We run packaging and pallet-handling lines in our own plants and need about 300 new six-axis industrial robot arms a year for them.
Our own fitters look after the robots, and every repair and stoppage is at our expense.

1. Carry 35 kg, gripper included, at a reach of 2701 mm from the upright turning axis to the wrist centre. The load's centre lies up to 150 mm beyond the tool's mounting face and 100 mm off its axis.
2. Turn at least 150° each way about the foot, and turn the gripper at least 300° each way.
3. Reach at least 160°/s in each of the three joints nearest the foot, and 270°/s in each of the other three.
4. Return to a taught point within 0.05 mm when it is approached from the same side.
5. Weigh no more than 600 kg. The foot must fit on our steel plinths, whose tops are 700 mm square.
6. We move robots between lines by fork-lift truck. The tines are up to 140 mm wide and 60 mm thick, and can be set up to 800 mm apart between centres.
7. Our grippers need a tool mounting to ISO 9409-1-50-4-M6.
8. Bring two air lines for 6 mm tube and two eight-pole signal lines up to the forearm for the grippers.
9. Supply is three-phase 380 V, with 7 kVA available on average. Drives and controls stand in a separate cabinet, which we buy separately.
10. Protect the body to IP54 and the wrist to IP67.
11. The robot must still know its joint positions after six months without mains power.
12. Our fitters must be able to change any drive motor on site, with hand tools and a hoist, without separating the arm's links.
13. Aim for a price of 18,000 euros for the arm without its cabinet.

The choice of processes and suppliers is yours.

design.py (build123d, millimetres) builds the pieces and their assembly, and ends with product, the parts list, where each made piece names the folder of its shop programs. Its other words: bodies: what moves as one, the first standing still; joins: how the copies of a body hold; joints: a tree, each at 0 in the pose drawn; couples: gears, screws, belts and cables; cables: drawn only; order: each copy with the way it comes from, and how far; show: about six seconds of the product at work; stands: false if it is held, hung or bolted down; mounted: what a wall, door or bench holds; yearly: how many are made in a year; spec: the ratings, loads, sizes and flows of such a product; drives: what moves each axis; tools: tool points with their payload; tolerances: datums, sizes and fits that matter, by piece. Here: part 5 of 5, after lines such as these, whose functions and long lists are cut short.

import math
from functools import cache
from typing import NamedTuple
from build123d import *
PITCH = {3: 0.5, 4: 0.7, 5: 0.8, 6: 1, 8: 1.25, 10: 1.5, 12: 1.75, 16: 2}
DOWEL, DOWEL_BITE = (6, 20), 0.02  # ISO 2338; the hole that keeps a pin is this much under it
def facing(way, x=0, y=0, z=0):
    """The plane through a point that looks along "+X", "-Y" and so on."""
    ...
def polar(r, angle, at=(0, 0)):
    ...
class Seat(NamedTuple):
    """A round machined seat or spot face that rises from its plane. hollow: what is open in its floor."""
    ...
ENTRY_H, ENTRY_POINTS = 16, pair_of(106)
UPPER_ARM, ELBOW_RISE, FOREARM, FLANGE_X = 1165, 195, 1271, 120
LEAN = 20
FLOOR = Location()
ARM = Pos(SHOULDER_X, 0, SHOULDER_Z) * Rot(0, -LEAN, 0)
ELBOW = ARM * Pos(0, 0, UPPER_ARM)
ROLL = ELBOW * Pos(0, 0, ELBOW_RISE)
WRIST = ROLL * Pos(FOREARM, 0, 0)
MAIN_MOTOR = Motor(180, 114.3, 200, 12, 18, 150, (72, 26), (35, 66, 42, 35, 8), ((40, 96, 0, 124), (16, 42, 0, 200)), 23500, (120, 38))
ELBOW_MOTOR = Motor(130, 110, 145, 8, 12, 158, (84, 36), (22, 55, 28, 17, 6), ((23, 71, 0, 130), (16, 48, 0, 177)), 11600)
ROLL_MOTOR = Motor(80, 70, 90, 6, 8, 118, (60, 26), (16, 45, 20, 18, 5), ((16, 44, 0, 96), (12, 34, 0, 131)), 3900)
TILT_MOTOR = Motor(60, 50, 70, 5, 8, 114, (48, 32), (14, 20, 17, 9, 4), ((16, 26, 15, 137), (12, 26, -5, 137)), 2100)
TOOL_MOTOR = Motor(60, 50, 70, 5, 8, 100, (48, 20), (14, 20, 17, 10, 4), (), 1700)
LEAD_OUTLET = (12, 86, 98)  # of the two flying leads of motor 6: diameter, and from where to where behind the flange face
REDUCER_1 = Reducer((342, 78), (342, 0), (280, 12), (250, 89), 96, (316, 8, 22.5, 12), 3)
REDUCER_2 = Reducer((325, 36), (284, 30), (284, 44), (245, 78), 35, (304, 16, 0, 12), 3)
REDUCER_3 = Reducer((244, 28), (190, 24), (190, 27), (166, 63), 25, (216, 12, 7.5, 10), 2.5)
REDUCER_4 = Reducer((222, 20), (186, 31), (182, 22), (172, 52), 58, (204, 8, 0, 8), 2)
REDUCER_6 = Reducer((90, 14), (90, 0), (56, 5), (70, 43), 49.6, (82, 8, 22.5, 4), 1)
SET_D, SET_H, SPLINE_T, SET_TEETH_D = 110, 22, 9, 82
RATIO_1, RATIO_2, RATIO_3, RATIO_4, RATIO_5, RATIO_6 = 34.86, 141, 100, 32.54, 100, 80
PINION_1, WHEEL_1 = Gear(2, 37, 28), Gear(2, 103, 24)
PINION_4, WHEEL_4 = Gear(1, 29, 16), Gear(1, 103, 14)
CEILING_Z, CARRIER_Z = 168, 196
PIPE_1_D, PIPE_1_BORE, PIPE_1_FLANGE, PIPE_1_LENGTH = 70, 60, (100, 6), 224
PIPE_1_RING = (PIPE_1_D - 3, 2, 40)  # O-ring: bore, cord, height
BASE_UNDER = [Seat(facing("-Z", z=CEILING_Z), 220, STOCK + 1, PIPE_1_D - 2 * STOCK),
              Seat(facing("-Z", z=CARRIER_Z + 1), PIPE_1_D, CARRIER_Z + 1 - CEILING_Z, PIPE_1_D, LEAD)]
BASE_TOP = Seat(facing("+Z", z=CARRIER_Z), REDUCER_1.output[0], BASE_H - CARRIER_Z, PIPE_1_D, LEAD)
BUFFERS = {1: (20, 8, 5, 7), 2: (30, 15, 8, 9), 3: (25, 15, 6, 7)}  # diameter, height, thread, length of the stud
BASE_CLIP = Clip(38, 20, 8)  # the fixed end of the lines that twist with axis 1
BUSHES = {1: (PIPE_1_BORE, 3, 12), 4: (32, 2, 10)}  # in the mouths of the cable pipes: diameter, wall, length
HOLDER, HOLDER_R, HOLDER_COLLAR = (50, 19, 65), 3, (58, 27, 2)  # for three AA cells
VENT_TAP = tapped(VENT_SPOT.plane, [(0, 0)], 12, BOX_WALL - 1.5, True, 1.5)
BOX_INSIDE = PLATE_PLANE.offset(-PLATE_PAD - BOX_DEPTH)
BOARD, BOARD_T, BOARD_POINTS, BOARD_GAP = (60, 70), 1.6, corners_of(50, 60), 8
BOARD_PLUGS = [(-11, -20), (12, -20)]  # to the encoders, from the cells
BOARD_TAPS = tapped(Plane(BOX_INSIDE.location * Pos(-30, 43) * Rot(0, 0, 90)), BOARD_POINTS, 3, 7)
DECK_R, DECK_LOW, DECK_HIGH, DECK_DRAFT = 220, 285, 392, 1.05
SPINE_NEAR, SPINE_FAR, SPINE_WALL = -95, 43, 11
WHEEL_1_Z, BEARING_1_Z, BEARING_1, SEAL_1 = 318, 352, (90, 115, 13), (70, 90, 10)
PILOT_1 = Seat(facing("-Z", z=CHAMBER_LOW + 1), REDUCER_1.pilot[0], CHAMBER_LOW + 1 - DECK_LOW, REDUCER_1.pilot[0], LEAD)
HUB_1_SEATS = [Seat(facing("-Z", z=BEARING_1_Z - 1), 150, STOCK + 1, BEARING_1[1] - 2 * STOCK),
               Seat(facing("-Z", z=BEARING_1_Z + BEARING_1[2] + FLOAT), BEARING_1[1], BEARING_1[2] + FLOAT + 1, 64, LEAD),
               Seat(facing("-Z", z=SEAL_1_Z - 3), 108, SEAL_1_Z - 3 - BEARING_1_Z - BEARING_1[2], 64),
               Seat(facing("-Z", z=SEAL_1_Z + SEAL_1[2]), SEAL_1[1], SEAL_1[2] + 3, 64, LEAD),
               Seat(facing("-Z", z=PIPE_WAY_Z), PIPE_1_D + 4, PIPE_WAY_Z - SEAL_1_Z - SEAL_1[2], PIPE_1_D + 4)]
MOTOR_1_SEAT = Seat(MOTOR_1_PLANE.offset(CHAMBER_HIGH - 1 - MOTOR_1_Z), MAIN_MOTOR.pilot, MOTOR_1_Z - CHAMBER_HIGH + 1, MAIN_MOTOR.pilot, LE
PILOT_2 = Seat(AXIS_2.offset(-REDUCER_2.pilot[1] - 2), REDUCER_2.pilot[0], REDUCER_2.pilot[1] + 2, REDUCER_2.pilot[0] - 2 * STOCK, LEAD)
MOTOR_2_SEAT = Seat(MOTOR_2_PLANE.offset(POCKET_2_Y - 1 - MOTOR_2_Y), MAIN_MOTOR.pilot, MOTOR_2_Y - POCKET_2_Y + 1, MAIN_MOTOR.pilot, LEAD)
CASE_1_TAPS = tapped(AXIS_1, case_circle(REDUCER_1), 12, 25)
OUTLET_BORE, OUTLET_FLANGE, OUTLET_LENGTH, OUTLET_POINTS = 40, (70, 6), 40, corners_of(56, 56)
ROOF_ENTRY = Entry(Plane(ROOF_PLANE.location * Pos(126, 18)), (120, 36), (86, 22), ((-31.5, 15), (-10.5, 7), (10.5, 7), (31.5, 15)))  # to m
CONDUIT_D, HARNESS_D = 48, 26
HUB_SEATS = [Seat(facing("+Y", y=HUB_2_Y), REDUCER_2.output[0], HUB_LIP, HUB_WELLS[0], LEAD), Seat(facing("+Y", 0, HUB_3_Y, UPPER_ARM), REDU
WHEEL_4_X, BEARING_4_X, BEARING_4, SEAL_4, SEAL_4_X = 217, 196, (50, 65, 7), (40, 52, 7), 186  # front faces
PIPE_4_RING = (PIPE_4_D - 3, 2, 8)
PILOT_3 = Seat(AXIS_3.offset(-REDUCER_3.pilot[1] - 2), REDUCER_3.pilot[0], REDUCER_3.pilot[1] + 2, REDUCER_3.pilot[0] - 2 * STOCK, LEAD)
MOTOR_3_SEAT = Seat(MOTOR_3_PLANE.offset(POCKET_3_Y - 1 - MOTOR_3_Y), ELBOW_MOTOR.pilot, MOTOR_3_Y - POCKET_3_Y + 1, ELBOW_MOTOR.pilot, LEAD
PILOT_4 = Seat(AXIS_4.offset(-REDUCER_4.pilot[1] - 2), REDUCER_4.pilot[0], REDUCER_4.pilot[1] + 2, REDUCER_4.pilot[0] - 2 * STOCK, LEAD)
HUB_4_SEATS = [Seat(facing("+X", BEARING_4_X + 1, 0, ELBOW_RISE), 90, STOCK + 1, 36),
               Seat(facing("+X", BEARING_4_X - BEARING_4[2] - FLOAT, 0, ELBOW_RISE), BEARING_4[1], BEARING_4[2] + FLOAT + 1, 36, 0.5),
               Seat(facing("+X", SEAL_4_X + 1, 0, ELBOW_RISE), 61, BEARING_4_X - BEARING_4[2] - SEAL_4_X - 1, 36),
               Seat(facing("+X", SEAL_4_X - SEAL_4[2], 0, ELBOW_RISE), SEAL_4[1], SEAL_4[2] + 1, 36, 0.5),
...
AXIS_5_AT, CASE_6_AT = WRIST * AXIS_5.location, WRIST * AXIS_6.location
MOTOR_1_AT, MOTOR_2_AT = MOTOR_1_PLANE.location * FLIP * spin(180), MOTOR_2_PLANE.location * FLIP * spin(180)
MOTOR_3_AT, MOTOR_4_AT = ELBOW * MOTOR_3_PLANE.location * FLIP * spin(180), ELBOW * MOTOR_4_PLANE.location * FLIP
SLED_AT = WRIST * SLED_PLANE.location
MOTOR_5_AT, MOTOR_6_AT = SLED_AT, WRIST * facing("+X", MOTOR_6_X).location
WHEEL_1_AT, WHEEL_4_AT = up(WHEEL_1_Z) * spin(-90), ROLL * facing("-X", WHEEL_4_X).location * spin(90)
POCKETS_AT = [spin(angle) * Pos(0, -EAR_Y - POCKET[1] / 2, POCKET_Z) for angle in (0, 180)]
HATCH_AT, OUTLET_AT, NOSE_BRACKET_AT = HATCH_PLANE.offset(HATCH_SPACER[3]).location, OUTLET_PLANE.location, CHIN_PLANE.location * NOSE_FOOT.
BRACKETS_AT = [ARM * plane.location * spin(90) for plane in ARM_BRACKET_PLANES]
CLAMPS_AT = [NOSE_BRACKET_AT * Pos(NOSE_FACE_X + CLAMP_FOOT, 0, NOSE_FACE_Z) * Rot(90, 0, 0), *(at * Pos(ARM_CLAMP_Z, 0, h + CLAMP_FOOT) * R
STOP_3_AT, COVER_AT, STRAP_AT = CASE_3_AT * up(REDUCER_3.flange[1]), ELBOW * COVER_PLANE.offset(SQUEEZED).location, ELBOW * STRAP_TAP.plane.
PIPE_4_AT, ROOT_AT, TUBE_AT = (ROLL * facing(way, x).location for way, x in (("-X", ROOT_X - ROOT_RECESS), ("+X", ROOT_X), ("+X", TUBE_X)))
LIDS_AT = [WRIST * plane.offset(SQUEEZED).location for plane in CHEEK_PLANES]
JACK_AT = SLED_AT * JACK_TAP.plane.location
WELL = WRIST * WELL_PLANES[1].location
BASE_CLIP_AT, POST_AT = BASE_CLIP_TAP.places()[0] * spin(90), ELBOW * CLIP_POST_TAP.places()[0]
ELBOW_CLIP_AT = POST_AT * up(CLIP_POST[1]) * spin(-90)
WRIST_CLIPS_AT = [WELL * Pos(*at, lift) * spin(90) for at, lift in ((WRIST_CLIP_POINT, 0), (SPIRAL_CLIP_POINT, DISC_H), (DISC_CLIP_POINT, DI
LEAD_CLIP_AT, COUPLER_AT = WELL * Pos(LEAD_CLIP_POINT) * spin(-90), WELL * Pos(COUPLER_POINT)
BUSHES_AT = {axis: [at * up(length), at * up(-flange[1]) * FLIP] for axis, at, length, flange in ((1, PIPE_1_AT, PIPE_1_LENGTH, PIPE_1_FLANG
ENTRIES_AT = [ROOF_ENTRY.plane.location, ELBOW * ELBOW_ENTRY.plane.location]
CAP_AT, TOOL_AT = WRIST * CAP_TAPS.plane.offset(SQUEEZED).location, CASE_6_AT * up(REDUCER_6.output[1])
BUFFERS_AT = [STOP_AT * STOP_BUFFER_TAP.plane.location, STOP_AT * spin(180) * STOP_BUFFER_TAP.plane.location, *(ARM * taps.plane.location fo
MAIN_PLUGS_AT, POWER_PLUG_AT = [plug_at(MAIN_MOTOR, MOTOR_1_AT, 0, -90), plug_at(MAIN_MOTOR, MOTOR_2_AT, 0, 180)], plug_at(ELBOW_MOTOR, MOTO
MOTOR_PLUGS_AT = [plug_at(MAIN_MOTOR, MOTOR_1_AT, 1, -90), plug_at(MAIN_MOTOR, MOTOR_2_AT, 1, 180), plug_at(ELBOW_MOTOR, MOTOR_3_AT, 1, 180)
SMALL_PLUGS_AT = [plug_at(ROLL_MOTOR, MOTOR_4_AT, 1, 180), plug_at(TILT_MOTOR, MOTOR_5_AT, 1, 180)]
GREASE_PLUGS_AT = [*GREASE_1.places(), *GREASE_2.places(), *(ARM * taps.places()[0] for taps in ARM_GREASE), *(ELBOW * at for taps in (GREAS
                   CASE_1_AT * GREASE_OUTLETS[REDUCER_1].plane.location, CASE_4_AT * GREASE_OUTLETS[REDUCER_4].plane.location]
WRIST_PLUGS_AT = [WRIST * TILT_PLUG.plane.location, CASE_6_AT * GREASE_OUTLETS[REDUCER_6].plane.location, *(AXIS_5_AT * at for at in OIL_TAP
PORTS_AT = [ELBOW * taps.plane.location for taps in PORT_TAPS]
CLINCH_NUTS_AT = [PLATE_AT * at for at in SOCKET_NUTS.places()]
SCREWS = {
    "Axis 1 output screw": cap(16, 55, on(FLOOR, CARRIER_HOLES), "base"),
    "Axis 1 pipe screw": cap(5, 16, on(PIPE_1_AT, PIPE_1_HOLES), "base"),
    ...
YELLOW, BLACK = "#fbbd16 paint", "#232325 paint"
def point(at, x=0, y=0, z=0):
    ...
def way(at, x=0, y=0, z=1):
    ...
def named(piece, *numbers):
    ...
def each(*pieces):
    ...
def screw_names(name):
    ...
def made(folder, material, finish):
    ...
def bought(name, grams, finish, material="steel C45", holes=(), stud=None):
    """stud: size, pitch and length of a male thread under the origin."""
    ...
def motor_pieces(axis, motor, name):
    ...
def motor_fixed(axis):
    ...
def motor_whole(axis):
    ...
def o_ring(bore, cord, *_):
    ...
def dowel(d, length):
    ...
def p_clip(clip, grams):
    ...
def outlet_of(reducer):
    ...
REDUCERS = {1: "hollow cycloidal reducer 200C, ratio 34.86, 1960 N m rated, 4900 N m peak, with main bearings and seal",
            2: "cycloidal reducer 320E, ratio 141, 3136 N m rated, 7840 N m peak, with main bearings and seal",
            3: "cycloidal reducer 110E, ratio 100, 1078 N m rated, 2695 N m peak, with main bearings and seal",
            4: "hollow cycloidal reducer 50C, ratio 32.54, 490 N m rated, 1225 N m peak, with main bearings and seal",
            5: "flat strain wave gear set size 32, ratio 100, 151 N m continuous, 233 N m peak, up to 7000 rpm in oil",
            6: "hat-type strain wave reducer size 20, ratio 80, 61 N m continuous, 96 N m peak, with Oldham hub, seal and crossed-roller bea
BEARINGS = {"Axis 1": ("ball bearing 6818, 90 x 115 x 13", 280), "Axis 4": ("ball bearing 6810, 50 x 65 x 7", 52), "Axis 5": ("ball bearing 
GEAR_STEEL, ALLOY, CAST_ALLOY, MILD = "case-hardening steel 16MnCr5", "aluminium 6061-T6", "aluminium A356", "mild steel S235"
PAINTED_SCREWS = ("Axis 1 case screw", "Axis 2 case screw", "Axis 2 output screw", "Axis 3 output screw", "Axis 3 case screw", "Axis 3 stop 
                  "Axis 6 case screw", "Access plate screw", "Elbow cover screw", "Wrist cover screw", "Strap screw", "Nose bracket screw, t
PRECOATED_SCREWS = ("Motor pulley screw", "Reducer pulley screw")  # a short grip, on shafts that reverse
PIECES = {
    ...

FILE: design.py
    "Wrist cover": made("wrist_cover", ALLOY, YELLOW),
    "Wrist gasket": made("wrist_gasket", "rubber NBR", "black rubber"),
    "Motor plate": made("motor_plate", MILD, "blackened steel"),
    "Pulley": made("pulley", ALLOY, "aluminium"),
    "Pulley retainer": made("pulley_retainer", "stainless steel 304", "stainless steel"),
    "Trunnion": made("trunnion", "alloy steel 42CrMo4", "steel"),
    "Bearing keeper": made("bearing_keeper", "stainless steel 304", "stainless steel"),
    "Cable disc": made("cable_disc", ALLOY, "aluminium"),
    "Gear housing": made("gear_housing", "alloy steel 42CrMo4", "steel"),
    "Gear cap": made("gear_cap", ALLOY, "aluminium"),
    "Tilt body": made("tilt_body", ALLOY, YELLOW),
    "Motor cap": made("motor_cap", ALLOY, YELLOW),
    "Cap gasket": made("cap_gasket", "rubber NBR", "black rubber"),
    "Tool flange": made("tool_flange", "alloy steel 42CrMo4", "blackened steel"),
    **motor_pieces(1, MAIN_MOTOR, "AC servo motor 4.4 kW 380 V, 28.4 N m rated, 71.1 N m peak, up to 3000 rpm, with oil seal, 24 V brake 32 N m and 17-bit absolute encoder"),
    **motor_pieces(2, MAIN_MOTOR, "AC servo motor 7.5 kW 380 V, fast winding 1.15 N m/A, 28.4 N m rated to 2500 rpm, 71.1 N m peak, up to 4500 rpm, with oil seal, 24 V brake 50 N m and 17-bit absolute encoder"),
    **motor_pieces(3, ELBOW_MOTOR, "AC servo motor 3 kW 380 V, 14.3 N m rated, 43 N m peak, up to 3000 rpm, with oil seal, 24 V brake 18 N m and 17-bit absolute encoder"),
    **motor_pieces(4, ROLL_MOTOR, "AC servo motor 1 kW, 3.18 N m rated, 11.14 N m peak, up to 6000 rpm, with oil seal, 24 V brake 3.8 N m and 20-bit absolute encoder"),
    **motor_pieces(5, TILT_MOTOR, "AC servo motor 600 W, 1.91 N m rated, 6.68 N m peak, up to 6500 rpm, with 24 V brake 2 N m and 20-bit absolute encoder"),
    **motor_pieces(6, TOOL_MOTOR, "AC servo motor 400 W, 1.27 N m rated, 4.44 N m peak, up to 6500 rpm, with oil seal, 24 V brake 1.5 N m, 20-bit absolute encoder and two high-flex flying leads"),
    "Axis 1 reducer case": bought(REDUCERS[1], 24000, YELLOW, holes=outlet_of(REDUCER_1)),
    "Axis 1 reducer output": bought(REDUCERS[1], 29000, "blackened steel", holes=OUTPUT_TAPS[1]),
    "Axis 1 reducer input": bought(REDUCERS[1], 2700, "steel", holes=[sleeve_taps(AXIS_1_WHEEL)]),
    "Axis 2 reducer case": bought(REDUCERS[2], 17500, YELLOW),
    "Axis 2 reducer output": bought(REDUCERS[2], 26800, "steel", holes=OUTPUT_TAPS[2]),
    "Axis 2 reducer input": bought(REDUCERS[2], 1100, "steel"),
    "Axis 3 reducer case": bought(REDUCERS[3], 7400, YELLOW),
    "Axis 3 reducer output": bought(REDUCERS[3], 10000, "steel", holes=OUTPUT_TAPS[3]),
    "Axis 3 reducer input": bought(REDUCERS[3], 600, "steel"),
    "Axis 4 reducer case": bought(REDUCERS[4], 5000, YELLOW, holes=outlet_of(REDUCER_4)),
    "Axis 4 reducer output": bought(REDUCERS[4], 8900, YELLOW, holes=OUTPUT_TAPS[4]),
    "Axis 4 reducer input": bought(REDUCERS[4], 700, "steel", holes=[sleeve_taps(AXIS_4_WHEEL)]),
    "Axis 5 circular spline": bought(REDUCERS[5], 280, "steel"),
    "Axis 5 flexspline": bought(REDUCERS[5], 75, "steel"),
    "Axis 5 wave generator": bought(REDUCERS[5], 280, "steel", holes=[GENERATOR_5_TAP]),
    "Axis 6 reducer case": bought(REDUCERS[6], 330, YELLOW, holes=outlet_of(REDUCER_6)),
    "Axis 6 reducer output": bought(REDUCERS[6], 620, YELLOW, holes=OUTPUT_TAPS[6]),
    "Axis 6 wave generator": bought(REDUCERS[6], 160, "steel"),
    **{f"Axis {n} case O-ring": o_ring(*pilot_ring(r)) for n, r in ((1, REDUCER_1), (2, REDUCER_2), (3, REDUCER_3), (4, REDUCER_4), (6, REDUCER_6))},
    **{f"Axis {n} output O-ring": o_ring(*sizes) for n, sizes in OUTPUT_RINGS.items()},
    **{f"{where} O-ring": o_ring(*sizes) for where, sizes in (("Axis 1 pipe", PIPE_1_RING), ("Axis 4 pipe", PIPE_4_RING), ("Tube", TUBE_RING), ("Gear housing", BARREL_RING), ("Gear cap", GEAR_CAP_RING), ("Trunnion", TRUNNION_RING))},
    "Gear housing X-ring": bought("X-ring {} x {}".format(*NOSE_RING), 2, "#6b4030 rubber", "rubber FKM"),
    "Axis 6 motor O-ring": o_ring(*motor_ring(TOOL_MOTOR)),
    "Main motor O-ring": o_ring(*motor_ring(MAIN_MOTOR)),
    "Axis 3 motor O-ring": o_ring(*motor_ring(ELBOW_MOTOR)),
    "Axis 4 motor O-ring": o_ring(*motor_ring(ROLL_MOTOR)),
    **{f"{where} bearing {side} ring": bought(name, grams // 2, "steel", "bearing steel 100Cr6") for where, (name, grams) in BEARINGS.items() for side in ("inner", "outer")},
    **{f"{where} lip seal": bought("shaft seal {} x {} x {}".format(*sizes), grams, "#6b4030 rubber", "rubber FKM")
       for where, sizes, grams in (("Axis 1", SEAL_1, 38), ("Axis 4", SEAL_4, 10), ("Trunnion", SEAL_5, 8), ("Input", INPUT_SEAL, 2))},
    "Axis 1 end washer": bought("shaft end washer 8.4 x 44 x 6", 69, "blackened steel"),
    "Axis 4 end washer": bought("shaft end washer 5.3 x 22 x 3", 8, "blackened steel"),
    "Axis 5 shim": bought("precision shim ring {0} x {1} x {3}, from a set in steps of 0.05".format(*SHIM_5), 1.6, "steel"),
    "Spacer": bought("spacer ring 5.3 x 8 x 2", 0.4, "zinc steel"),
    "Timing belt": bought("toothed belt HTD 400-5M-9, 5 mm pitch", 15, "black rubber", "rubber CR"),
    **{f"Axis {axis} buffer": bought(f"polyurethane buffer {d} x {height} with M{thread} stud", grams, "black rubber", "TPU", stud=(thread, PITCH[thread], stud))
       for (axis, (d, height, thread, stud)), grams in zip(BUFFERS.items(), (9, 28, 18))},
    "Grease plug": bought("taper plug DIN 906 M10 x 1", 4, YELLOW, stud=(10, 1, 8)),
    "Wrist grease plug": bought("screw plug M5 with sealing ring", 1, "blackened steel", stud=(5, PITCH[5], 4)),
    "Blanking plug": bought("screw plug M12 x 1 with sealing ring", 11, YELLOW, stud=(12, 1, 9.6)),
    "Jack nut": {"bought": "ISO4032 M4"},
    "Jack pin": dowel(*JACK_PIN),
    "Dowel": dowel(*DOWEL),
    "Axis 3 stop dowel": dowel(*STOP_3_DOWEL),
    "Axis 5 stop pin": dowel(*STOP_5_PIN),
    "Tool flange dowel": dowel(*TOOL_DOWEL),
    "Pulley key": bought("parallel key DIN 6885 B {} x {} x {}".format(*KEY), 2, "steel"),
    "Power connector": bought("heavy-duty bulkhead connector size 24B, with clip-in modules: 6 contacts 70 A, 6 of 40 A, 8 of 16 A and earth, IP65", 420, "#77797c paint", "aluminium A380"),
    "Signal connector": bought("heavy-duty bulkhead connector size 16B, with clip-in modules: 84 contacts for signals and brakes, IP65", 310, "#77797c paint", "aluminium A380"),
    "Power connector gasket": bought("flange gasket for bulkhead housing size 24B", 3, "black rubber", "rubber NBR"),
    "Signal connector gasket": bought("flange gasket for bulkhead housing size 16B", 3, "black rubber", "rubber NBR"),
    "Air fitting": bought("push-in bulkhead union M12 x 1 for 6 mm tube at both ends", 22, "chrome", "brass C360", stud=(12, 1, FITTING_THREAD)),
    "Signal socket": bought("panel socket M12 x 1, 8 poles, IP67", 16, "chrome", "brass C360", stud=(12, 1, FITTING_THREAD)),
    "Fitting seal": bought("flat sealing ring 12 x 17 x 1", 0.2, "black rubber", "rubber NBR"),
    "Fitting nut": {"bought": "ISO4035 M12x1"},
    "Cell holder": bought("panel drawer for three AA cells side by side, with leads and plug", 22, "black plastic", "PP"),
    "Backup cell": bought("lithium thionyl chloride primary cell ER14505, 3.6 V 2.4 Ah", 18, "#5a3fa0 plastic"),
    "Earth terminal": bought("ring terminal M5 for 4 mm2", 2, "steel", "copper"),
    "Earth washer": bought("serrated lock washer DIN 6798 A 5.3", 0.3, "zinc steel"),
    "Standoff": bought(f"hexagon spacer M3 x {BOARD_GAP}, male and female", 1.5, "zinc steel", holes=[STANDOFF_TAP], stud=(BOARD_TAPS.d, BOARD_TAPS.pitch, STANDOFF_STUD)),
    "Vent plug": bought("pressure-equalising vent plug M12 x 1.5 with membrane and sealing ring, IP67", 3, "black plastic", "PA6", stud=(VENT_TAP.d, VENT_TAP.pitch, VENT_STUD)),
    "Clinch nut": bought("blind self-clinching nut M4", 2, "zinc steel", holes=[CLINCH_TAP]),
    "Conduit flange": bought("split flanged fitting for corrugated conduit 48, with cable clamp, seal and flange gasket", 70, "black plastic", "PA6"),
    "Conduit clamp": bought("hinged gliding holder for corrugated conduit 48", 150, "#303032 plastic", "PA6"),
    "End clamp": bought("hinged holder for corrugated conduit 48, with end sleeve", 190, "#303032 plastic", "PA6"),
    "Turret cable entry": bought("split cable entry frame IP54 with gasket and four strain-relief grommets, for two cables of 15 and two of 7", 70, "black plastic", "PA6"),
    "Elbow cable entry": bought("split cable entry frame IP54 with gasket and three strain-relief grommets, for cables of 26, 8 and 4.5", 90, "black plastic", "PA6"),
    **{f"Axis {axis} wear bush": bought(f"slit snap bush for a hole of {d}", grams, "black plastic", "PA6") for (axis, (d, *_)), grams in zip(BUSHES.items(), (11, 3))},
    "Base clip": p_clip(BASE_CLIP, 35),
    "Elbow clip": p_clip(ELBOW_CLIP, 8),
    "Wrist clip": p_clip(WRIST_CLIP, 5),
    "Lead clip": p_clip(LEAD_CLIP, 3),
    "Clip post": bought(f"hexagon spacer M{ELBOW_CLIP.screw} x {CLIP_POST[1]}, male and female", 66, "zinc steel", holes=[POST_TAP], stud=(ELBOW_CLIP.screw, PITCH[ELBOW_CLIP.screw], CLIP_POST[2])),
    "Clip spacer": bought("spacer sleeve 4.3 x 8 x 8", 2, "zinc steel"),
    "Main plug": bought("keyed angled motor plug M40, 75 A 630 V, 4 + 2 poles", 420, "#161617 paint", "zinc", stud=(40, plug_pitch(40), 6)),
    "Power plug": bought("keyed angled motor plug M23, 30 A 630 V, 4 + 2 poles", 130, "#161617 paint", "zinc", stud=(23, 1, 6)),
    "Motor plug": bought("keyed angled plug M16: 4 + 2 poles, 20 A 630 V, on a motor; 8 poles on an encoder", 45, "#161617 paint", "zinc", stud=(16, 1, 6)),
    "Small plug": bought("keyed angled encoder plug M12, 8 poles", 20, "#161617 paint", "zinc", stud=(12, 1, 6)),
    "Axis 6 motor connector": bought("two keyed latching in-line plug pairs in a holder: motor and brake, 6 poles 10 A 250 V; encoder, 8 poles", 14, "black plastic", "PBT-GF30"),
    **{name: {"bought": f"{s.standard} M{s.size}x{s.length}" + " with thread lock" * (name in PRECOATED_SCREWS), "finish": YELLOW if name in PAINTED_SCREWS else "blackened steel"} for name, s in SCREWS.items()},
}

BODIES = {
    "base": each("Base"),
    "turret": each("Turret", "Axis 1 reducer case", "Axis 1 case O-ring", "Axis 1 bearing outer ring", "Axis 1 lip seal", "Axis 1 dog", "Access plate", "Access gasket", "Conduit flange", "Nose bracket", "Conduit clamp",
                   "Axis 2 reducer case", "Axis 2 case O-ring", "Turret cable entry") + motor_fixed(1) + motor_fixed(2) + named("Main motor O-ring", 1, 2) + named("Fork pocket", 1, 2)
    + named("Spacer", 1, 2, 3, 4) + named("Grease plug", 1, 2, 3, 4, 12, 13) + named("Main plug", 1, 2) + named("Motor plug", 1, 2),
    "axis 1 wheel": each("Axis 1 wheel", "Axis 1 reducer input", "Axis 1 bearing inner ring"),
    "axis 1 rotor": each("Axis 1 motor rotor", "Axis 1 pinion", "Axis 1 end washer"),
    "axis 2 rotor": each("Axis 2 motor rotor", "Axis 2 reducer input"),
    "upper arm": each("Upper arm", "Axis 2 reducer output", "Axis 2 output O-ring", "Axis 3 reducer output", "Axis 3 output O-ring", "Low bracket", "High bracket", "End clamp")
    + named("Conduit clamp", 2) + named("Axis 2 buffer", 1, 2) + named("Axis 3 buffer", 1, 2) + named("Grease plug", 5, 6) + named("Earth washer", 2) + named("Earth terminal", 2),
    "elbow": each("Elbow housing", "Axis 3 reducer case", "Axis 3 case O-ring", "Axis 3 stop", "Axis 3 stop dowel", "Axis 3 motor O-ring", "Axis 4 motor O-ring", "Axis 4 bearing outer ring", "Axis 4 lip seal", "Axis 4 reducer case",
                  "Axis 4 case O-ring", "Dowel", "Elbow cover", "Elbow gasket", "Elbow cable entry", "Clip post", "Elbow clip", "Cable strap", "Small plug", "Power plug", "Blanking plug") + motor_fixed(3) + motor_fixed(4)
    + named("Signal socket", 1, 2) + named("Air fitting", 3, 4) + named("Grease plug", 7, 8, 9, 10, 11, 14) + named("Motor plug", 3, 4),
    "axis 3 rotor": each("Axis 3 motor rotor", "Axis 3 reducer input"),
    "axis 4 wheel": each("Axis 4 wheel", "Axis 4 reducer input", "Axis 4 bearing inner ring"),
    "axis 4 rotor": each("Axis 4 motor rotor", "Axis 4 pinion", "Axis 4 end washer"),
    "forearm": each("Forearm root", "Axis 4 reducer output", "Axis 4 output O-ring", "Axis 4 pipe", "Axis 4 pipe O-ring", "Forearm tube", "Wrist fork", "Motor plate", "Jack nut", "Jack pin", "Timing belt", "Gear housing",
                    "Gear housing X-ring", "Gear housing O-ring", "Axis 5 shim", "Axis 5 circular spline", "Gear cap", "Gear cap O-ring", "Input lip seal", "Trunnion lip seal", "Bearing keeper", "Axis 5 stop pin", "Clip spacer", "Lead clip",
                    "Axis 6 motor connector") + motor_fixed(5) + named("Axis 5 bearing outer ring", 1, 2) + named("Input bearing outer ring", 2) + named("Axis 4 wear bush", 1, 2) + named("Dowel", 2, 3, 4)
    + named("Tube O-ring", 1, 2) + named("Wrist cover", 1, 2) + named("Wrist gasket", 1, 2) + named("Wrist clip", 1, 2) + named("Wrist grease plug", 3, 4) + named("Motor plug", 5) + named("Small plug", 2),

    "axis 5 rotor": each("Axis 5 motor rotor", "Pulley", "Pulley retainer"),
    "axis 5 input": each("Axis 5 wave generator", "Pulley key") + named("Input bearing inner ring", 1, 2) + named("Pulley", 2) + named("Pulley retainer", 2),
    "tilt body": each("Tilt body", "Axis 5 flexspline", "Input bearing outer ring", "Trunnion", "Trunnion O-ring", "Cable disc", "Motor cap", "Cap gasket", "Axis 6 reducer case", "Axis 6 case O-ring", "Axis 6 motor O-ring")
    + named("Axis 5 bearing inner ring", 1, 2) + named("Wrist clip", 3) + named("Wrist grease plug", 1, 2) + motor_fixed(6),
    "axis 6 rotor": each("Axis 6 motor rotor", "Axis 6 wave generator"),
    "flange": each("Tool flange", "Tool flange dowel", "Axis 6 reducer output"),
}
for screw_name, screw_set in SCREWS.items():
    BODIES[screw_set.body] += screw_names(screw_name)


def hinge(name, on_body, moves, at, axis, limits=None):
    return {"name": name, "type": "hinge", "on": on_body, "moves": moves, "at": point(at), "axis": axis, **({"range": limits} if limits else {})}


def rotor(name, on_body, at, axis):
    return hinge(name, on_body, name, at, axis)


def reducer(follows, axis, ratio, between):
    return {"follows": follows, "drive": f"axis {axis}", "ratio": ratio, "between": each(*between), "unit": True}


def drive(axis, rated, peak, speed):
    return {"joint": f"axis {axis}", "by": each(f"Axis {axis} motor stator", f"Axis {axis} motor rotor"), "rated": rated, "peak": peak, "speed": speed, "brake": True}


UPRIGHT, ACROSS, ALONG = [0, 0, 1], [0, 1, 0], way(ROLL, 1, 0, 0)


def put(names, at, travel, x=0, y=0, z=1):
    """A step: the copies come in along the z of a place, or another of its directions."""
    return {"put": names, "from": way(at, x, y, z), "travel": travel}


def back(names, at, travel):
    return put(names, at, travel, z=-1)


def screwed(name, travel=150, only=slice(None)):
    return put(screw_names(name)[only], SCREWS[name].places[only][0], travel)


def singly(piece, places, numbers, travel=60):
    return [put(named(piece, n), places[n - 1], travel) for n in numbers]


def group(name, first, *steps):
    return {"group": name, "steps": [{"put": first}, *steps]}


def moved(at, *moves):
    return [point(Location((0, 0, 0), at.orientation), *move) for move in moves]


def round_tube(name):
    """Screws round the forearm: each half is brought in from its side."""
    return [{"put": screw_names(name)[5 * k:5 * k + 5], "path": moved(ROLL, (34, 0, 0), (0, 0, 150 - 300 * k))} for k in (0, 1)]


def stretched(name):
    return {"put": each(name), "in_place": "opened"}


def bearing(where, n=1):
    return named(f"{where} bearing inner ring", n) + named(f"{where} bearing outer ring", n)


def earthed(n, screw, travel):
    return [put(named(piece, n), EARTHS_AT[n - 1], travel) for piece in ("Earth washer", "Earth terminal")] + [screwed(screw, travel)]


# The base stands on a fixture that is open from below, until the floor plate goes on.
ORDER = [
    {"put": each("Base")},
    group("stop 1", each("Axis 1 stop"), *singly("Axis 1 buffer", BUFFERS_AT, (1, 2))), put(["@stop 1"], FLOOR, 60), screwed("Axis 1 stop screw"),
    *earthed(1, "Earth screw", 120), put(named("Standoff", 1, 2, 3, 4), BOARD_AT, 120), put(each("Battery board"), BOARD_AT, 120), screwed("Board screw", 120), put(each("Vent plug"), FLOOR, 30),
    group("turret", each("Turret"), back(each("Axis 1 lip seal"), FLOOR, 120), back(named("Grease plug", 12), FLOOR, 30), put(each("Axis 1 dog"), DOG_AT, 70), screwed("Dog screw"), back(each("Nose bracket"), FLOOR, 160), screwed("Nose bracket screw, thread lock"),
          group("reducer 1", each("Axis 1 reducer case", "Axis 1 reducer output", "Axis 1 reducer input"), stretched("Axis 1 case O-ring"), put(each("Axis 1 output O-ring"), CASE_1_AT, 30), *singly("Grease plug", GREASE_PLUGS_AT, (13,), 30),
                group("wheel 1", each("Axis 1 wheel"), put(bearing("Axis 1"), FLOOR, 40)), put(["@wheel 1"], FLOOR, 40), screwed("Axis 1 wheel screw")),
          back(["@reducer 1"], FLOOR, 160), screwed("Axis 1 case screw")),
    put(["@turret"], FLOOR, 200), screwed("Axis 1 output screw", 260),
    group("pipe 1", each("Axis 1 pipe"), stretched("Axis 1 pipe O-ring"), *singly("Axis 1 wear bush", BUSHES_AT[1], (1, 2), 30)), back(["@pipe 1"], FLOOR, 420), screwed("Axis 1 pipe screw", 220),
    group("motor 1", motor_whole(1), put(named("Main motor O-ring", 1), MOTOR_1_AT, 90), put(each("Axis 1 pinion"), MOTOR_1_AT, 60), put(each("Axis 1 end washer"), MOTOR_1_AT, 40), screwed("Axis 1 pinion screw, thread lock")),
    put(["@motor 1"], FLOOR, 500), screwed("Axis 1 motor screw", 420),
    group("reducer 2", each("Axis 2 reducer case", "Axis 2 reducer output"), stretched("Axis 2 case O-ring"), put(each("Axis 2 output O-ring"), CASE_2_AT, 30)),
    put(["@reducer 2"], CASE_2_AT, 300), screwed("Axis 2 case screw"),
    group("motor 2", motor_whole(2), put(named("Main motor O-ring", 2), MOTOR_2_AT, 90), put(each("Axis 2 reducer input"), MOTOR_2_AT, 60), screwed("Axis 2 input screw")),
    back(["@motor 2"], MOTOR_2_AT, 360), screwed("Axis 2 motor screw", 260),
    group("arm", each("Upper arm"), *singly("Axis 2 buffer", BUFFERS_AT[2:], (1, 2), 40), *singly("Axis 3 buffer", BUFFERS_AT[4:], (1, 2), 40)),
    put(["@arm"], CASE_2_AT, 220), screwed("Axis 2 output screw", 300),
    group("elbow", each("Elbow housing"),
          put(each("Axis 4 lip seal"), CASE_4_AT, 110),
          group("reducer 4", each("Axis 4 reducer case", "Axis 4 reducer output", "Axis 4 reducer input"), stretched("Axis 4 case O-ring"), put(each("Axis 4 output O-ring"), CASE_4_AT, 30), *singly("Grease plug", GREASE_PLUGS_AT, (14,), 30),
                back(each("Dowel"), CASE_4_AT, 40), put(named("Dowel", 2), CASE_4_AT, 30),
                group("wheel 4", each("Axis 4 wheel"), put(bearing("Axis 4"), WHEEL_4_AT, 40)), put(["@wheel 4"], WHEEL_4_AT, 40), screwed("Axis 4 wheel screw")),
          put(["@reducer 4"], CASE_4_AT, 110), screwed("Axis 4 case screw"),
          group("pipe 4", each("Axis 4 pipe"), stretched("Axis 4 pipe O-ring"), *singly("Axis 4 wear bush", BUSHES_AT[4], (1, 2), 30)), back(["@pipe 4"], PIPE_4_AT, 170), screwed("Axis 4 pipe screw"),
          put(named("Grease plug", 9, 10), GREASE_PLUGS_AT[8], 360),
          group("motor 4", motor_whole(4), put(each("Axis 4 motor O-ring"), MOTOR_4_AT, 70), put(each("Axis 4 pinion"), MOTOR_4_AT, 50), put(each("Axis 4 end washer"), MOTOR_4_AT, 30), screwed("Axis 4 pinion screw, thread lock")),
          back(["@motor 4"], MOTOR_4_AT, 390), screwed("Axis 4 motor screw", 360), put(each("Clip post"), POST_AT, 360),
          group("reducer 3", each("Axis 3 reducer case", "Axis 3 reducer output"), stretched("Axis 3 case O-ring"), put(each("Axis 3 output O-ring"), CASE_3_AT, 30)),
          put(["@reducer 3"], CASE_3_AT, 150), screwed("Axis 3 case screw"),
          group("stop 3", each("Axis 3 stop"), back(each("Axis 3 stop dowel"), CASE_3_AT, 30)), put(["@stop 3"], CASE_3_AT, 90), screwed("Axis 3 stop screw"),
          group("motor 3", motor_whole(3), put(each("Axis 3 motor O-ring"), MOTOR_3_AT, 80), put(each("Axis 3 reducer input"), MOTOR_3_AT, 60), screwed("Axis 3 input screw")),
          back(["@motor 3"], MOTOR_3_AT, 270), screwed("Axis 3 motor screw", 260), *singly("Grease plug", GREASE_PLUGS_AT, (7, 8, 11), 260)),
    back(["@elbow"], CASE_3_AT, 150), screwed("Axis 3 output screw", 260),
    group("root", each("Forearm root"), put(named("Dowel", 3), ROOT_AT, 30)), put(["@root"], ROOT_AT, 40), screwed("Root screw"), put(named("Tube O-ring", 1), TUBE_AT, 40),
    group("tube", each("Forearm tube"), put(named("Dowel", 4), TUBE_AT, 30)), put(["@tube"], TUBE_AT, 40), *round_tube("Tube screw"), put(named("Tube O-ring", 2), TUBE_AT, 40),
    group("wrist", each("Wrist fork"), put(each("Jack pin"), SLED_AT, 40), put(each("Axis 5 stop pin"), WELL, 40), put(each("Trunnion lip seal"), WELL, 50),
          group("tilt body", each("Tilt body"), put(bearing("Axis 5"), AXIS_5_AT, 30),
                group("motor 6", motor_whole(6), put(each("Axis 6 motor O-ring"), MOTOR_6_AT, 40), put(each("Axis 6 wave generator"), MOTOR_6_AT, 40), screwed("Axis 6 input screw")),
                back(["@motor 6"], MOTOR_6_AT, 160), screwed("Axis 6 motor screw"),
                group("reducer 6", each("Axis 6 reducer case", "Axis 6 reducer output"), stretched("Axis 6 case O-ring")),
                put(["@reducer 6"], CASE_6_AT, 50), screwed("Axis 6 case screw"),
                put(each("Tool flange dowel"), TOOL_AT, 30), put(each("Tool flange"), TOOL_AT, 30), screwed("Tool flange screw"),
                put(each("Cap gasket"), CAP_AT, 40), put(each("Motor cap"), CAP_AT, 40), screwed("Motor cap screw"), *singly("Wrist grease plug", WRIST_PLUGS_AT, (1, 2), 30)),
          put(["@tilt body"], TOOL_AT, 170),
          group("gear housing", each("Gear housing"), stretched("Gear housing X-ring"), stretched("Gear housing O-ring"), back(each("Axis 5 shim"), AXIS_5_AT, 30)), put(["@gear housing"], AXIS_5_AT, 60),
          group("trunnion", each("Trunnion"), stretched("Trunnion O-ring")), put(["@trunnion"], WELL, 50), put(bearing("Axis 5", 2), WELL, 40),
          put(each("Bearing keeper"), WELL, 30), screwed("Keeper screw"), put(each("Cable disc"), WELL, 30), screwed("Trunnion screw"),
          # a mandrel in the input bearing's seat centres the flexspline; the wave generator is pressed into both its bearings at the bench, and slides in with the cap
          put(each("Axis 5 flexspline"), AXIS_5_AT, 50), screwed("Flexspline screw, thread lock"), put(each("Axis 5 circular spline"), AXIS_5_AT, 40),
          group("gear cap", each("Gear cap"), back(bearing("Input", 2), AXIS_5_AT, 30), back(each("Input lip seal"), AXIS_5_AT, 30), stretched("Gear cap O-ring"),
                back(each("Axis 5 wave generator"), AXIS_5_AT, 50), back(bearing("Input"), AXIS_5_AT, 30)),
          put(["@gear cap"], AXIS_5_AT, 60), screwed("Gear set screw"), *singly("Wrist grease plug", WRIST_PLUGS_AT, (3, 4), 30), {"put": each("Pulley key"), "path": moved(AXIS_5_AT, (6, 0, 0), (0, 0, 30))},
          group("motor 5", motor_whole(5), put(each("Motor plate"), SLED_AT, 40), screwed("Axis 5 motor screw"), put(each("Jack nut"), JACK_AT, 30), screwed("Jack bolt", 40)),
          put(["@motor 5"], SLED_AT, 180), screwed("Motor plate screw"), put(named("Pulley", 1, 2), SLED_AT, 40), put(each("Timing belt"), SLED_AT, 40), put(named("Pulley retainer", 1, 2), SLED_AT, 30),
          screwed("Motor pulley screw"), screwed("Reducer pulley screw"),
          put(each("Clip spacer"), WELL, 30), put(named("Wrist clip", 2, 3), WELL, 30), screwed("Spiral clip screw"), screwed("Disc clip screw")),
    put(["@wrist"], TUBE_AT, 40), *round_tube("Neck screw"),
    # the harness comes made up and tested; it is laid from the elbow down, its connector modules first, and forward to the wrist; then clips, plugs and covers
    *singly("Grease plug", GREASE_PLUGS_AT, (1, 2), 30), *singly("Grease plug", GREASE_PLUGS_AT, (3, 4, 5, 6), 260),
    put(each("Base clip"), BASE_CLIP_AT, 200), screwed("Base clip screw", 200), put(each("Elbow clip"), POST_AT, 260), screwed("Elbow clip screw", 260), *earthed(2, "Arm earth screw", 260),
    *[{"put": plug, "path": moved(WRIST, (7, 0, 0), (0, 60, 0))} for plug in (named("Motor plug", 5), named("Small plug", 2))],
    put(each("Wrist clip", "Lead clip", "Axis 6 motor connector"), WELL, 40), screwed("Wrist clip screw"),
    put(each("Conduit flange"), OUTLET_AT, 260), screwed("Conduit flange screw", 260),
    put(each("Turret cable entry"), ENTRIES_AT[0], 40), screwed("Turret entry screw"), put(each("Elbow cable entry"), ENTRIES_AT[1], 40), screwed("Elbow entry screw"),
    put(each("Conduit clamp"), FLOOR, 120, 1, 0, 0), screwed("Nose clamp screw"),
    put(each("Low bracket", "High bracket"), BRACKETS_AT[0], 260), screwed("Arm bracket screw, thread lock", 260), put(named("Conduit clamp", 2) + each("End clamp"), BRACKETS_AT[0], 160), screwed("Arm clamp screw", 160),
    put(each("Cable strap"), STRAP_AT, 40), screwed("Strap screw", 40), *singly("Signal socket", PORTS_AT, (1, 2)), *singly("Air fitting", PORTS_AT, (3, 4)), put(each("Blanking plug"), PORTS_AT[4], 30),
    *singly("Main plug", MAIN_PLUGS_AT, (1, 2), 12), put(each("Power plug"), POWER_PLUG_AT, 20), *singly("Motor plug", MOTOR_PLUGS_AT, (1, 2, 3), 12),
    *[{"put": plug, "path": moved(ROLL, (0, 8, 0), (0, 0, -40), (-300, 0, 0))} for plug in (named("Motor plug", 4), each("Small plug"))],
    group("cells", each("Cell holder"), put(named("Backup cell", 1, 2, 3), FLOOR, 40)), put(["@cells"], DOOR_AT, 120), put(each("Door gasket"), DOOR_AT, 30), put(each("Battery door"), DOOR_AT, 30), screwed("Door screw"),
    group("connectors", each("Connector plate"), back(named("Clinch nut", *range(1, len(CLINCH_NUTS_AT) + 1)), PLATE_AT, 30),
          put(each("Power connector gasket", "Signal connector gasket"), PLATE_AT, 20), put(each("Power connector", "Signal connector"), PLATE_AT, 60), screwed("Connector screw"),
          put(named("Fitting seal", 1, 2), PLATE_AT, 40), put(named("Air fitting", 1, 2), PLATE_AT, 60), back(named("Fitting nut", 1, 2), PLATE_AT, 40)),
    put(each("Plate gasket"), PLATE_AT, 30), put(["@connectors"], PLATE_AT, 60), screwed("Box screw"),
    put(each("Floor gasket"), FLOOR_PLATE_AT, 30), put(each("Floor plate"), FLOOR_PLATE_AT, 30), screwed("Floor plate screw", 30),
    put(each("Access gasket"), HATCH_AT, 20), put(named("Spacer", 1, 2, 3, 4), HATCH_AT, 20), put(each("Access plate"), HATCH_AT, 20), screwed("Access plate screw", 20),
    put(each("Elbow gasket"), COVER_AT, 80), put(each("Elbow cover"), COVER_AT, 80), screwed("Elbow cover screw"),
    *[step for n in (0, 1) for step in (put(named("Wrist gasket", n + 1), LIDS_AT[n], 40), put(named("Wrist cover", n + 1), LIDS_AT[n], 40), screwed("Wrist cover screw", 40, slice(6 * n, 6 * n + 6)))],
    *[step for n in (0, 1) for step in (put(named("Fork pocket", n + 1), POCKETS_AT[n], 120, 0, -1, 0), screwed("Pocket screw, thread lock", 230, slice(4 * n, 4 * n + 4)))],
]


def run(body, frame, *points):
    """Points (x, y, z) of a cable's way; three more numbers give its heading there."""
    return [(body, point(frame, *p[:3]), way(frame, *p[3:]) if p[3:] else None) for p in points]


def cable(d, finish, *runs):
    stops = [stop for part in runs for stop in part]
    spots = [Vector(at) for _, at, _ in stops]
    legs = [(b - a).normalized() for a, b in zip(spots, spots[1:])]
    smooth = [[round(v, 4) for v in (a + b).normalized()] for a, b in zip(legs[:1] + legs, legs + legs[-1:])]
    return {"d": d, "finish": finish, "through": [[body, at, heading or mean] for (body, at, heading), mean in zip(stops, smooth)]}


def into_plug(body, at, thread):
    out, height = plug_outlet(thread)
    return run(body, at, (out, 0, height, -1, 0, 0))


def through_entry(body, at, entry, k, outward=1):
    return run(body, at, *[(entry.ways[k][0], 0, z, 0, 0, outward) for z in (-14, ENTRY_H)[::outward]])


def through_clip(body, at, clip, aside=(0, 0), along=-1):
    x, z = clip.eye
    return run(body, at, *[(x + aside[0], end * along * clip.w / 2, z + aside[1], 0, along, 0) for end in (-1, 1)])


def from_connector(socket, y):
    """From the back of a connector through the box, into the base; the signal lines pass beside the cell holder."""
    return run("base", SOCKETS_AT[socket], (-y - 12 * socket, 0, -SOCKET_BACK, 0, 0, -1)) + run("base", FLOOR, *[(-262, 0.6 * y + 6, 158, 0.35, 0, -1)] * socket)


# where each line lies in the bundle of axis 1: the two thickest in its middle
BUNDLE = [(7.5, 0), (-7.5, 0), (0, 8.5), (0, -8.5), *(polar(15.5, side * angle) for angle in range(36, 145, 18) for side in (1, -1))]


def up_axis_1(k):
    """Through the base's clip and up the cable pipe, where the lines twist."""
    across, down = BUNDLE[k]
    x, y = 1.3 * down, -1.3 * across
    return (through_clip("base", BASE_CLIP_AT, BASE_CLIP, BUNDLE[k]) + run("base", FLOOR, (x - 75, y, 82 - down, 1, 0, 0), (x, y, 156, 0, 0, 1))
            + run("turret", FLOOR, (x, y, CEILING_Z + PIPE_1_LENGTH + 6, 0, 0, 1)))


def to_main_motor(finish, socket, y, place, grommet, arch, plug, thread):
    return cable(ROOF_ENTRY.ways[grommet][1], finish, from_connector(socket, y), up_axis_1(place), through_entry("turret", ENTRIES_AT[0], ROOF_ENTRY, grommet), run("turret", FLOOR, *arch), into_plug("turret", plug, thread))


CONDUIT = (run("turret", OUTLET_AT, (0, 0, OUTLET_FLANGE[1], 0, 0, 1), (0, 0, OUTLET_LENGTH + 15, 0, 0, 1))
           + run("turret", FLOOR, (-100, 238, 445), (30, 318, 466), (197, 334, 491), (330, 302, 458), (391, 150, 376)) + run("turret", CLAMPS_AT[0], (0, 0, 0, 0, 0, 1))
           + run("turret", FLOOR, (392, -120, 364), (362, -252, 420)) + run("upper arm", ARM, (-6, -291, -40)) + run("upper arm", CLAMPS_AT[1], (0, 0, 0, 0, 0, -1))
           + run("upper arm", ARM, (0, -272, 200), (0, -276, 500), (0, -252, 950)) + run("upper arm", CLAMPS_AT[2], (0, 0, 28, 0, 0, 1)))
HARNESS = (run("upper arm", ELBOW, (16, -262, 16)) + run("elbow", ELBOW, (92, -314, 46), (144, -296, 50), (172, -193, 45), (190, -106, 37), (197, STRAP_Y, 29), (220, 75, 48), (190, 158, 108), (150, 232, 160), (88, 264, 188), (33, 241, 195, -1, -1, 0))
           + through_entry("elbow", ENTRIES_AT[1], ELBOW_ENTRY, 0, -1))
TO_CONDUIT = run("turret", FLOOR, (-35, -35, 462), (-110, -45, 450), (-138, 20, 438, 0, 1, 0))


def to_elbow(d, finish, start, place, *runs):
    """A line of the harness, which runs in the conduit and the sleeve."""
    return cable(d, finish, start, up_axis_1(place), TO_CONDUIT, CONDUIT, HARNESS, *runs)


def to_motor_3(finish, start, place, grommet, turn, arch, plug, thread):
    return to_elbow(ELBOW_ENTRY.ways[grommet][1], finish, start, place, run("elbow", ROLL, turn), through_entry("elbow", ENTRIES_AT[1], ELBOW_ENTRY, grommet), run("elbow", ELBOW, *arch), into_plug("elbow", plug, thread))


def down_forearm(k, side):
    """Through the elbow's clip, down the forearm, where the lines twist, and up behind motor 5 into the cable well."""
    y, z = polar(6, 45 + 90 * k)
    return (through_clip("elbow", ELBOW_CLIP_AT, ELBOW_CLIP, polar(3.4, 45 + 90 * k)) + run("elbow", ROLL, (135, y, z, 1, 0, 0)) + run("forearm", WRIST, (NECK_END - 30, y, z, 1, 0, 0))
            + run("forearm", WELL, (-205, side * 6, -48), (-173, side * 15, -10), (-160, side * 35, 7)))


def to_coupler(k):
    return through_clip("forearm", WRIST_CLIPS_AT[0], WRIST_CLIP, (1.2, 4.8 * k - 2.4)) + run("forearm", COUPLER_AT, (-COUPLER[0] / 2, COUPLER_EAR, 11.5 + 7 * k, 1, 0, 0))


SPIRAL_R, SPIRAL_TURN = (49, 36), 630


def flying_lead(d, finish, k):
    """From its plug round the disc, in through the trunnion and back along motor 6; the spiral opens and closes as axis 5 turns."""
    rise, height, side = 5 * k - 2.5, DISC_H + WRIST_CLIP.eye[1] + 5 * k - 2.5, TOOL_MOTOR.frame / 2 + 3 - CABLE_WELL_Y
    coil = [(*polar(SPIRAL_R[0] + (SPIRAL_R[1] - SPIRAL_R[0]) * turn / SPIRAL_TURN, 90 - turn), height, *polar(1, -turn), 0) for turn in range(0, SPIRAL_TURN + 1, 90)]
    return cable(d, finish, run("forearm", COUPLER_AT, (COUPLER[0] / 2, COUPLER_EAR, 11.5 + 7 * k, 1, 0, 0)), through_clip("forearm", WRIST_CLIPS_AT[1], WRIST_CLIP, (0, rise)), run("forearm", WELL, *coil[:4]),
                 run("tilt body", WELL, *coil[4:]), through_clip("tilt body", WRIST_CLIPS_AT[2], WRIST_CLIP, (0, rise)),
                 run("tilt body", WELL, (9, 8, height, 0, -1, 0), (9, -7.5, height - 16, 0, 0, -1), (-10, rise, side, -1, 0, 0), (MOTOR_6_X - LEAD_OUTLET[1], rise, side, -1, 0, 0)))


def to_port(k):
    return run("elbow", ROLL, (35, 20, -22), (95, -70, 40 - 26 * k)) + run("elbow", PORTS_AT[k], (0, 0, -FITTING_THREAD, 0, 0, 1))


def from_air_inlet(k):
    return run("base", AIR_INLETS_AT[k], (0, 0, -FITTING_THREAD, 0, 0, -1)) + run("base", FLOOR, (-266, 26 - 52 * k, 136))


POWER, SIGNAL, AIR, EARTH = "#d8641c rubber", "#2f7d3b rubber", "#2a6fd0 plastic", "#b8c428 rubber"

# Supply: the cabinet (3 x 380 V, 7 kVA on average) holds main switch, breaker, the six servo drives, the fused 24 V supply and the safety relay; the robot's cables end at its two connectors.
# Phase currents are peaks of up to 3 s; wires are rated for the steady current, which is 0.3 to 0.4 of them.
# Rail            source                           volts   amps    feeds
# motor phases    drives 1 and 2                   380     42, 62  motors 1 and 2: screened cable, 4 x 4 mm2 and a brake pair, d 15, M40 plugs
#                 drive 3                          380     26      motor 3: loose cores, 4 x 1.5 mm2 and a brake pair, d 8, M23 plug
#                 drives 4, 5, 6                   220     19, 13, 9   loose cores, 4 x 0.75 mm2 (d 6) or 4 x 0.5 mm2 (d 5) and a brake pair: M16 plugs on motors 4 and 5, an in-line plug on motor 6
# brakes          cabinet, one output each         24      5       the six brakes, through the signal connector and the pairs in the motor lines
# encoders        each drive's feedback input      5       0.2     a screened line of its own for each: supply, RS-485 and backup pairs, d 7 or 4.5; M16, M12 or in-line plugs
# backup          three cells, battery board       3.6     0.001   the encoders' turn counters, through the signal connector
# user signals    cabinet I/O                      24      2       two M12 sockets on the elbow, d 4.5; two air tubes, 6 bar, beside them
# Earth: wires run from the power connector's frame to bare spots on the base and on the upper arm; each motor's earth core bonds the link that carries it.
# All lines are robot cable for a twist of 360 degrees a metre. They twist 260 between the base's clip and the turret's clamps, and 320 between the clips in elbow and wrist.
# The brake pairs branch to the signal connector inside the box
# Stop: the two-channel stop buttons of cabinet and pendant take the torque off all drives and drop the brake supply. Each encoder reports its motor's temperature. There is no fan.
CABLES = [
    # the conduit glides in its clamps, so that axis 2 draws on the far loop; it is drawn without its ribs
    cable(CONDUIT_D, "#202022 plastic", CONDUIT),
    # a braided screen in a wear sleeve of 24 bore, which the lines fill to six tenths; it arches clear of the arm's rim, and lies against its flank only when the forearm is folded right down
    cable(HARNESS_D, "#1a1a1c rubber", run("turret", OUTLET_AT, (0, 0, -SPINE_WALL, 0, 0, 1)), CONDUIT, HARNESS),
    to_main_motor(POWER, 0, -20, 0, 0, [(-82, 66, 625)], MAIN_PLUGS_AT[0], 40),
    to_main_motor(SIGNAL, 1, -25, 3, 1, [(-38, 70, 625)], MOTOR_PLUGS_AT[0], 16),
    to_main_motor(POWER, 0, 20, 1, 3, [(45, 85, 695)], MAIN_PLUGS_AT[1], 40),
    to_main_motor(SIGNAL, 1, 25, 4, 2, [(20, 70, 680), (140, 205, 725)], MOTOR_PLUGS_AT[1], 16),
    to_motor_3(POWER, from_connector(0, -34), 2, 2, (44.5, 102, 0), [(62, 212, 150), (-60, 192, 95)], POWER_PLUG_AT, 23),
    to_motor_3(SIGNAL, from_connector(1, -17), 5, 1, (34, 113, 0), [(40, 204, 160), (-45, 230, 95)], MOTOR_PLUGS_AT[2], 16),
    to_elbow(6, POWER, from_connector(0, -8), 6, run("elbow", ROLL, (48, 72, -8)), into_plug("elbow", MOTOR_PLUGS_AT[3], 16)),
    to_elbow(4.5, SIGNAL, from_connector(1, -10), 7, run("elbow", ROLL, (28, 64, 6)), into_plug("elbow", SMALL_PLUGS_AT[0], 12)),
    to_elbow(5, POWER, from_connector(0, 0), 8, down_forearm(0, -1), through_clip("forearm", LEAD_CLIP_AT, LEAD_CLIP, along=1), run("forearm", WELL, (-106, -52.5, 9, 1, 0, 0.1)), into_plug("forearm", MOTOR_PLUGS_AT[4], 16)),
    to_elbow(4.5, SIGNAL, from_connector(1, -3), 9, down_forearm(1, 1), through_clip("forearm", WRIST_CLIPS_AT[0], WRIST_CLIP, (-2.7, 0)), into_plug("forearm", SMALL_PLUGS_AT[1], 12)),
    to_elbow(5, POWER, from_connector(0, 8), 10, down_forearm(2, 1), to_coupler(0)),
    to_elbow(4.5, SIGNAL, from_connector(1, 3), 11, down_forearm(3, 1), to_coupler(1)),
    flying_lead(5, POWER, 0),
    flying_lead(4.5, SIGNAL, 1),
    *[to_elbow(4.5, "#8a8c90 rubber", from_connector(1, 10 + 7 * k), 13 + 2 * k, to_port(k)) for k in (0, 1)],
    *[to_elbow(6, AIR, from_air_inlet(k), 14 - 2 * k, to_port(2 + k)) for k in (0, 1)],
    cable(4, EARTH, from_connector(0, 44), up_axis_1(16), TO_CONDUIT, CONDUIT, run("upper arm", ELBOW, (12, -244, -6), (40, -215, -6), (49, -180, -34)), run("upper arm", EARTHS_AT[1], (LUG_LENGTH, 0, 2.6, -1, 0, 0))),
    cable(4, EARTH, run("base", SOCKETS_AT[0], (52, 0, -SOCKET_BACK, 0, 0, -1)), run("base", BOX_INSIDE.location, (50, -30, 24)), run("base", EARTHS_AT[0], (LUG_LENGTH, 0, 2.6, -1, 0, 0))),
    cable(3, "#b02020 rubber", run("base", HOLDER_AT, (6, 0, -HOLDER[2], 0, 0, -1)), run("base", FLOOR, (-250, -6, 206), (-255, 25, 216), (-258, 62, 212), (-262, 62, 190), (-266, 32, 202)),  # slack to draw the holder out
          run("base", BOARD_AT, (*BOARD_PLUGS[1], BOARD_T, 0, 0, -1))),
    cable(3, "#b02020 rubber", run("base", BOARD_AT, (*BOARD_PLUGS[0], BOARD_T, 0, 0, 1)), run("base", SOCKETS_AT[1], (-24, -9, -SOCKET_BACK, 0, 0, 1))),
]


def machined_to(position, face, *seats, journals=()):
    """H7 bores and js7 journals. The datums are a point on the face that seats, and the first of the bores."""
    return {"general": "ISO 2768-mK", "datums": [face, point(seats[0].plane.location, seats[0].d / 2, 0, seats[0].height / 2)],
            "features": [*({"at": point(seat.plane.location, z=seat.height / 2), "d": seat.d, "size": "H7", "position": position, "ra": 1.6} for seat in seats),
                         *({"at": at, "size": "js7", "position": position, "ra": 1.6} for at in journals)]}


def bore_between(d, low, high):
    return Seat(facing("+Z", z=low), d, high - low)


def beside(holes):
    """A point of the face, next to the first of its holes."""
    return point(holes.places()[0], 0, holes.d * 0.7)

TOLERANCES = {
    "Base": machined_to(0.05, point(BASE_TOP.plane.location, PIPE_1_D), BASE_TOP, BASE_UNDER[1]),
    "Turret": machined_to(0.07, beside(CASE_1_TAPS), PILOT_1, HUB_1_SEATS[1], MOTOR_1_SEAT, PILOT_2, MOTOR_2_SEAT),
    "Upper arm": machined_to(0.2, point(HUB_SEATS[0].plane.location, REDUCER_2.output[0] / 2 - 4), *HUB_SEATS),
    "Elbow housing": machined_to(0.06, beside(CASE_3_TAPS), PILOT_3, MOTOR_3_SEAT, PILOT_4, HUB_4_SEATS[1], MOTOR_4_SEATS[0]),
    "Wrist fork": machined_to(0.05, point(HOUSING_SEAT.plane.location, SET_D / 2), PILOT_5, TRUNNION_SEATS[0]),
    "Tilt body": machined_to(0.04, point(AXIS_6.location, REDUCER_6.pilot[0] / 2 + 2), PILOT_6, MOTOR_6_SEAT, INPUT_SEATS[0], TRUNNION_SOCKET, journals=[point(AXIS_5.location, TILT_JOURNAL / 2, 0, BEARING_5_Z / 2)]),
    "Gear housing": machined_to(0.025, [SET_D / 2, 0, HOUSING_FLANGE[0]], bore_between(BEARING_5[1], HOUSING_END, HOUSING_LIP), bore_between(SET_D, HOUSING_FLANGE[1], HOUSING_TOP)),
    "Gear cap": machined_to(0.025, [SET_D / 2 - 4, 0, SET_H], bore_between(INPUT_BEARING[1], GEAR_CAP_END, GEAR_CAP_FLOOR)),
    "together": [["Forearm root", "Forearm tube"], ["Forearm tube", "Wrist fork"]],
}

product = {
    "name": "Six-axis industrial robot arm, 35 kg payload, 2701 mm reach",
    "yearly": 300,
    "pieces": PIECES,
    "bodies": BODIES,
    # the nuts are clinched: the sheet flows into a groove behind their serrations; the lip seals are drawn without their rubber's oversize of 0.3
    "joins": [*([copy, "Connector plate-1", "press"] for copy in named("Clinch nut", *range(1, len(CLINCH_NUTS_AT) + 1))), *([f"Backup cell-{n}", "Cell holder-1", "snap"] for n in (1, 2, 3)),
              *([*each(a, b), "press"] for a, b in (("Axis 1 bearing inner ring", "Axis 1 wheel"), ("Axis 4 bearing inner ring", "Axis 4 wheel"), ("Axis 5 bearing inner ring", "Tilt body"), ("Jack pin", "Wrist fork"),
                                                    ("Axis 1 lip seal", "Turret"), ("Axis 4 lip seal", "Elbow housing"), ("Trunnion lip seal", "Wrist fork"), ("Input lip seal", "Gear cap"),
                                                    ("Axis 3 stop dowel", "Axis 3 stop"), ("Axis 5 stop pin", "Wrist fork"), ("Tool flange dowel", "Axis 6 reducer output"))),
              ["Axis 5 bearing outer ring-2", "Wrist fork-1", "press"], *([f"Input bearing inner ring-{n}", "Axis 5 wave generator-1", "press"] for n in (1, 2)),
              *([f"Dowel-{n}", f"{piece}-1", "press"] for n, piece in enumerate(("Axis 4 reducer case", "Axis 4 reducer output", "Forearm root", "Forearm tube"), 1)),
              *([f"Axis {axis} wear bush-{n}", f"Axis {axis} pipe-1", "press"] for axis in BUSHES for n in (1, 2))],
    # axis 2 turns 100 each way from upright, axis 3 from -110 to 165 from straight; buffers meet a little beyond the ranges of axes 1 to 3, and a pin beyond that of axis 5
    "joints": [hinge("axis 1", "base", "turret", up(DECK_LOW), UPRIGHT, [-170, 170]),
               hinge("axis 2", "turret", "upper arm", CASE_2_AT, ACROSS, [-100 + LEAN, 100 + LEAN]),
               hinge("axis 3", "upper arm", "elbow", CASE_3_AT, ACROSS, [-110 - 90, 165 - 90]),
               hinge("axis 4", "elbow", "forearm", CASE_4_AT, ALONG, [-350, 350]),
               hinge("axis 5", "forearm", "tilt body", WRIST, ACROSS, [-125, 125]),
               hinge("axis 6", "tilt body", "flange", TOOL_AT, ALONG, [-360, 360]),
               rotor("axis 1 wheel", "turret", WHEEL_1_AT, UPRIGHT), rotor("axis 1 rotor", "turret", MOTOR_1_AT, UPRIGHT), rotor("axis 2 rotor", "turret", MOTOR_2_AT, ACROSS),
               rotor("axis 3 rotor", "elbow", MOTOR_3_AT, ACROSS), rotor("axis 4 wheel", "elbow", WHEEL_4_AT, ALONG), rotor("axis 4 rotor", "elbow", MOTOR_4_AT, ALONG),
               rotor("axis 5 input", "forearm", AXIS_5_AT, ACROSS), rotor("axis 5 rotor", "forearm", MOTOR_5_AT, ACROSS), rotor("axis 6 rotor", "tilt body", MOTOR_6_AT, ALONG)],
    "couples": [reducer("axis 1 wheel", 1, -RATIO_1, ("Axis 1 reducer input", "Axis 1 reducer output")),
                {"follows": "axis 1 rotor", "drive": "axis 1 wheel", "ratio": -WHEEL_1.teeth / PINION_1.teeth, "between": each("Axis 1 pinion", "Axis 1 wheel")},
                reducer("axis 2 rotor", 2, RATIO_2, ("Axis 2 reducer input", "Axis 2 reducer output")),
                reducer("axis 3 rotor", 3, -RATIO_3, ("Axis 3 reducer input", "Axis 3 reducer output")),
                reducer("axis 4 wheel", 4, RATIO_4, ("Axis 4 reducer input", "Axis 4 reducer output")),
                {"follows": "axis 4 rotor", "drive": "axis 4 wheel", "ratio": -WHEEL_4.teeth / PINION_4.teeth, "between": each("Axis 4 pinion", "Axis 4 wheel")},
                reducer("axis 5 input", 5, -RATIO_5, ("Axis 5 wave generator", "Axis 5 flexspline")),
                {"follows": "axis 5 rotor", "drive": "axis 5 input", "between": named("Pulley", 1, 2), "belt": "Timing belt-1"},
                reducer("axis 6 rotor", 6, -RATIO_6, ("Axis 6 wave generator", "Axis 6 reducer output"))],
    "drives": [drive(1, 1960, 4900, 185), drive(2, 3130, 7840, 180), drive(3, 1070, 2690, 180), drive(4, 290, 1030, 310), drive(5, 120, 210, 375), drive(6, 61, 96, 470)],
    "tools": [{"on": "Tool flange-1", "at": point(WRIST, FLANGE_X), "payload_kg": 35}],
    "cables": CABLES,
    "tolerances": TOLERANCES,
    "order": ORDER,
    "show": [{"move": {"axis 1": -70, "axis 2": 60, "axis 3": 0, "axis 5": 50}, "seconds": 1.4},
             {"move": {"axis 2": 10, "axis 3": 5, "axis 4": 90, "axis 5": -60, "axis 6": 180}, "seconds": 1.2},
             {"move": {"axis 1": 105, "axis 2": 55, "axis 3": 15, "axis 4": 0, "axis 5": 40, "axis 6": -200}, "seconds": 2},
             {"move": {"axis 1": 0, "axis 2": 0, "axis 3": 0, "axis 5": 0, "axis 6": 0}, "seconds": 1.4}],
    "stands": False,
    "mounted": each("Base"),
    "spec": {"grams": 545000, "mates": [["Tool flange-1", "PCD 50"]], "volts": 380, "watts": 7000, "ip": 54},
}
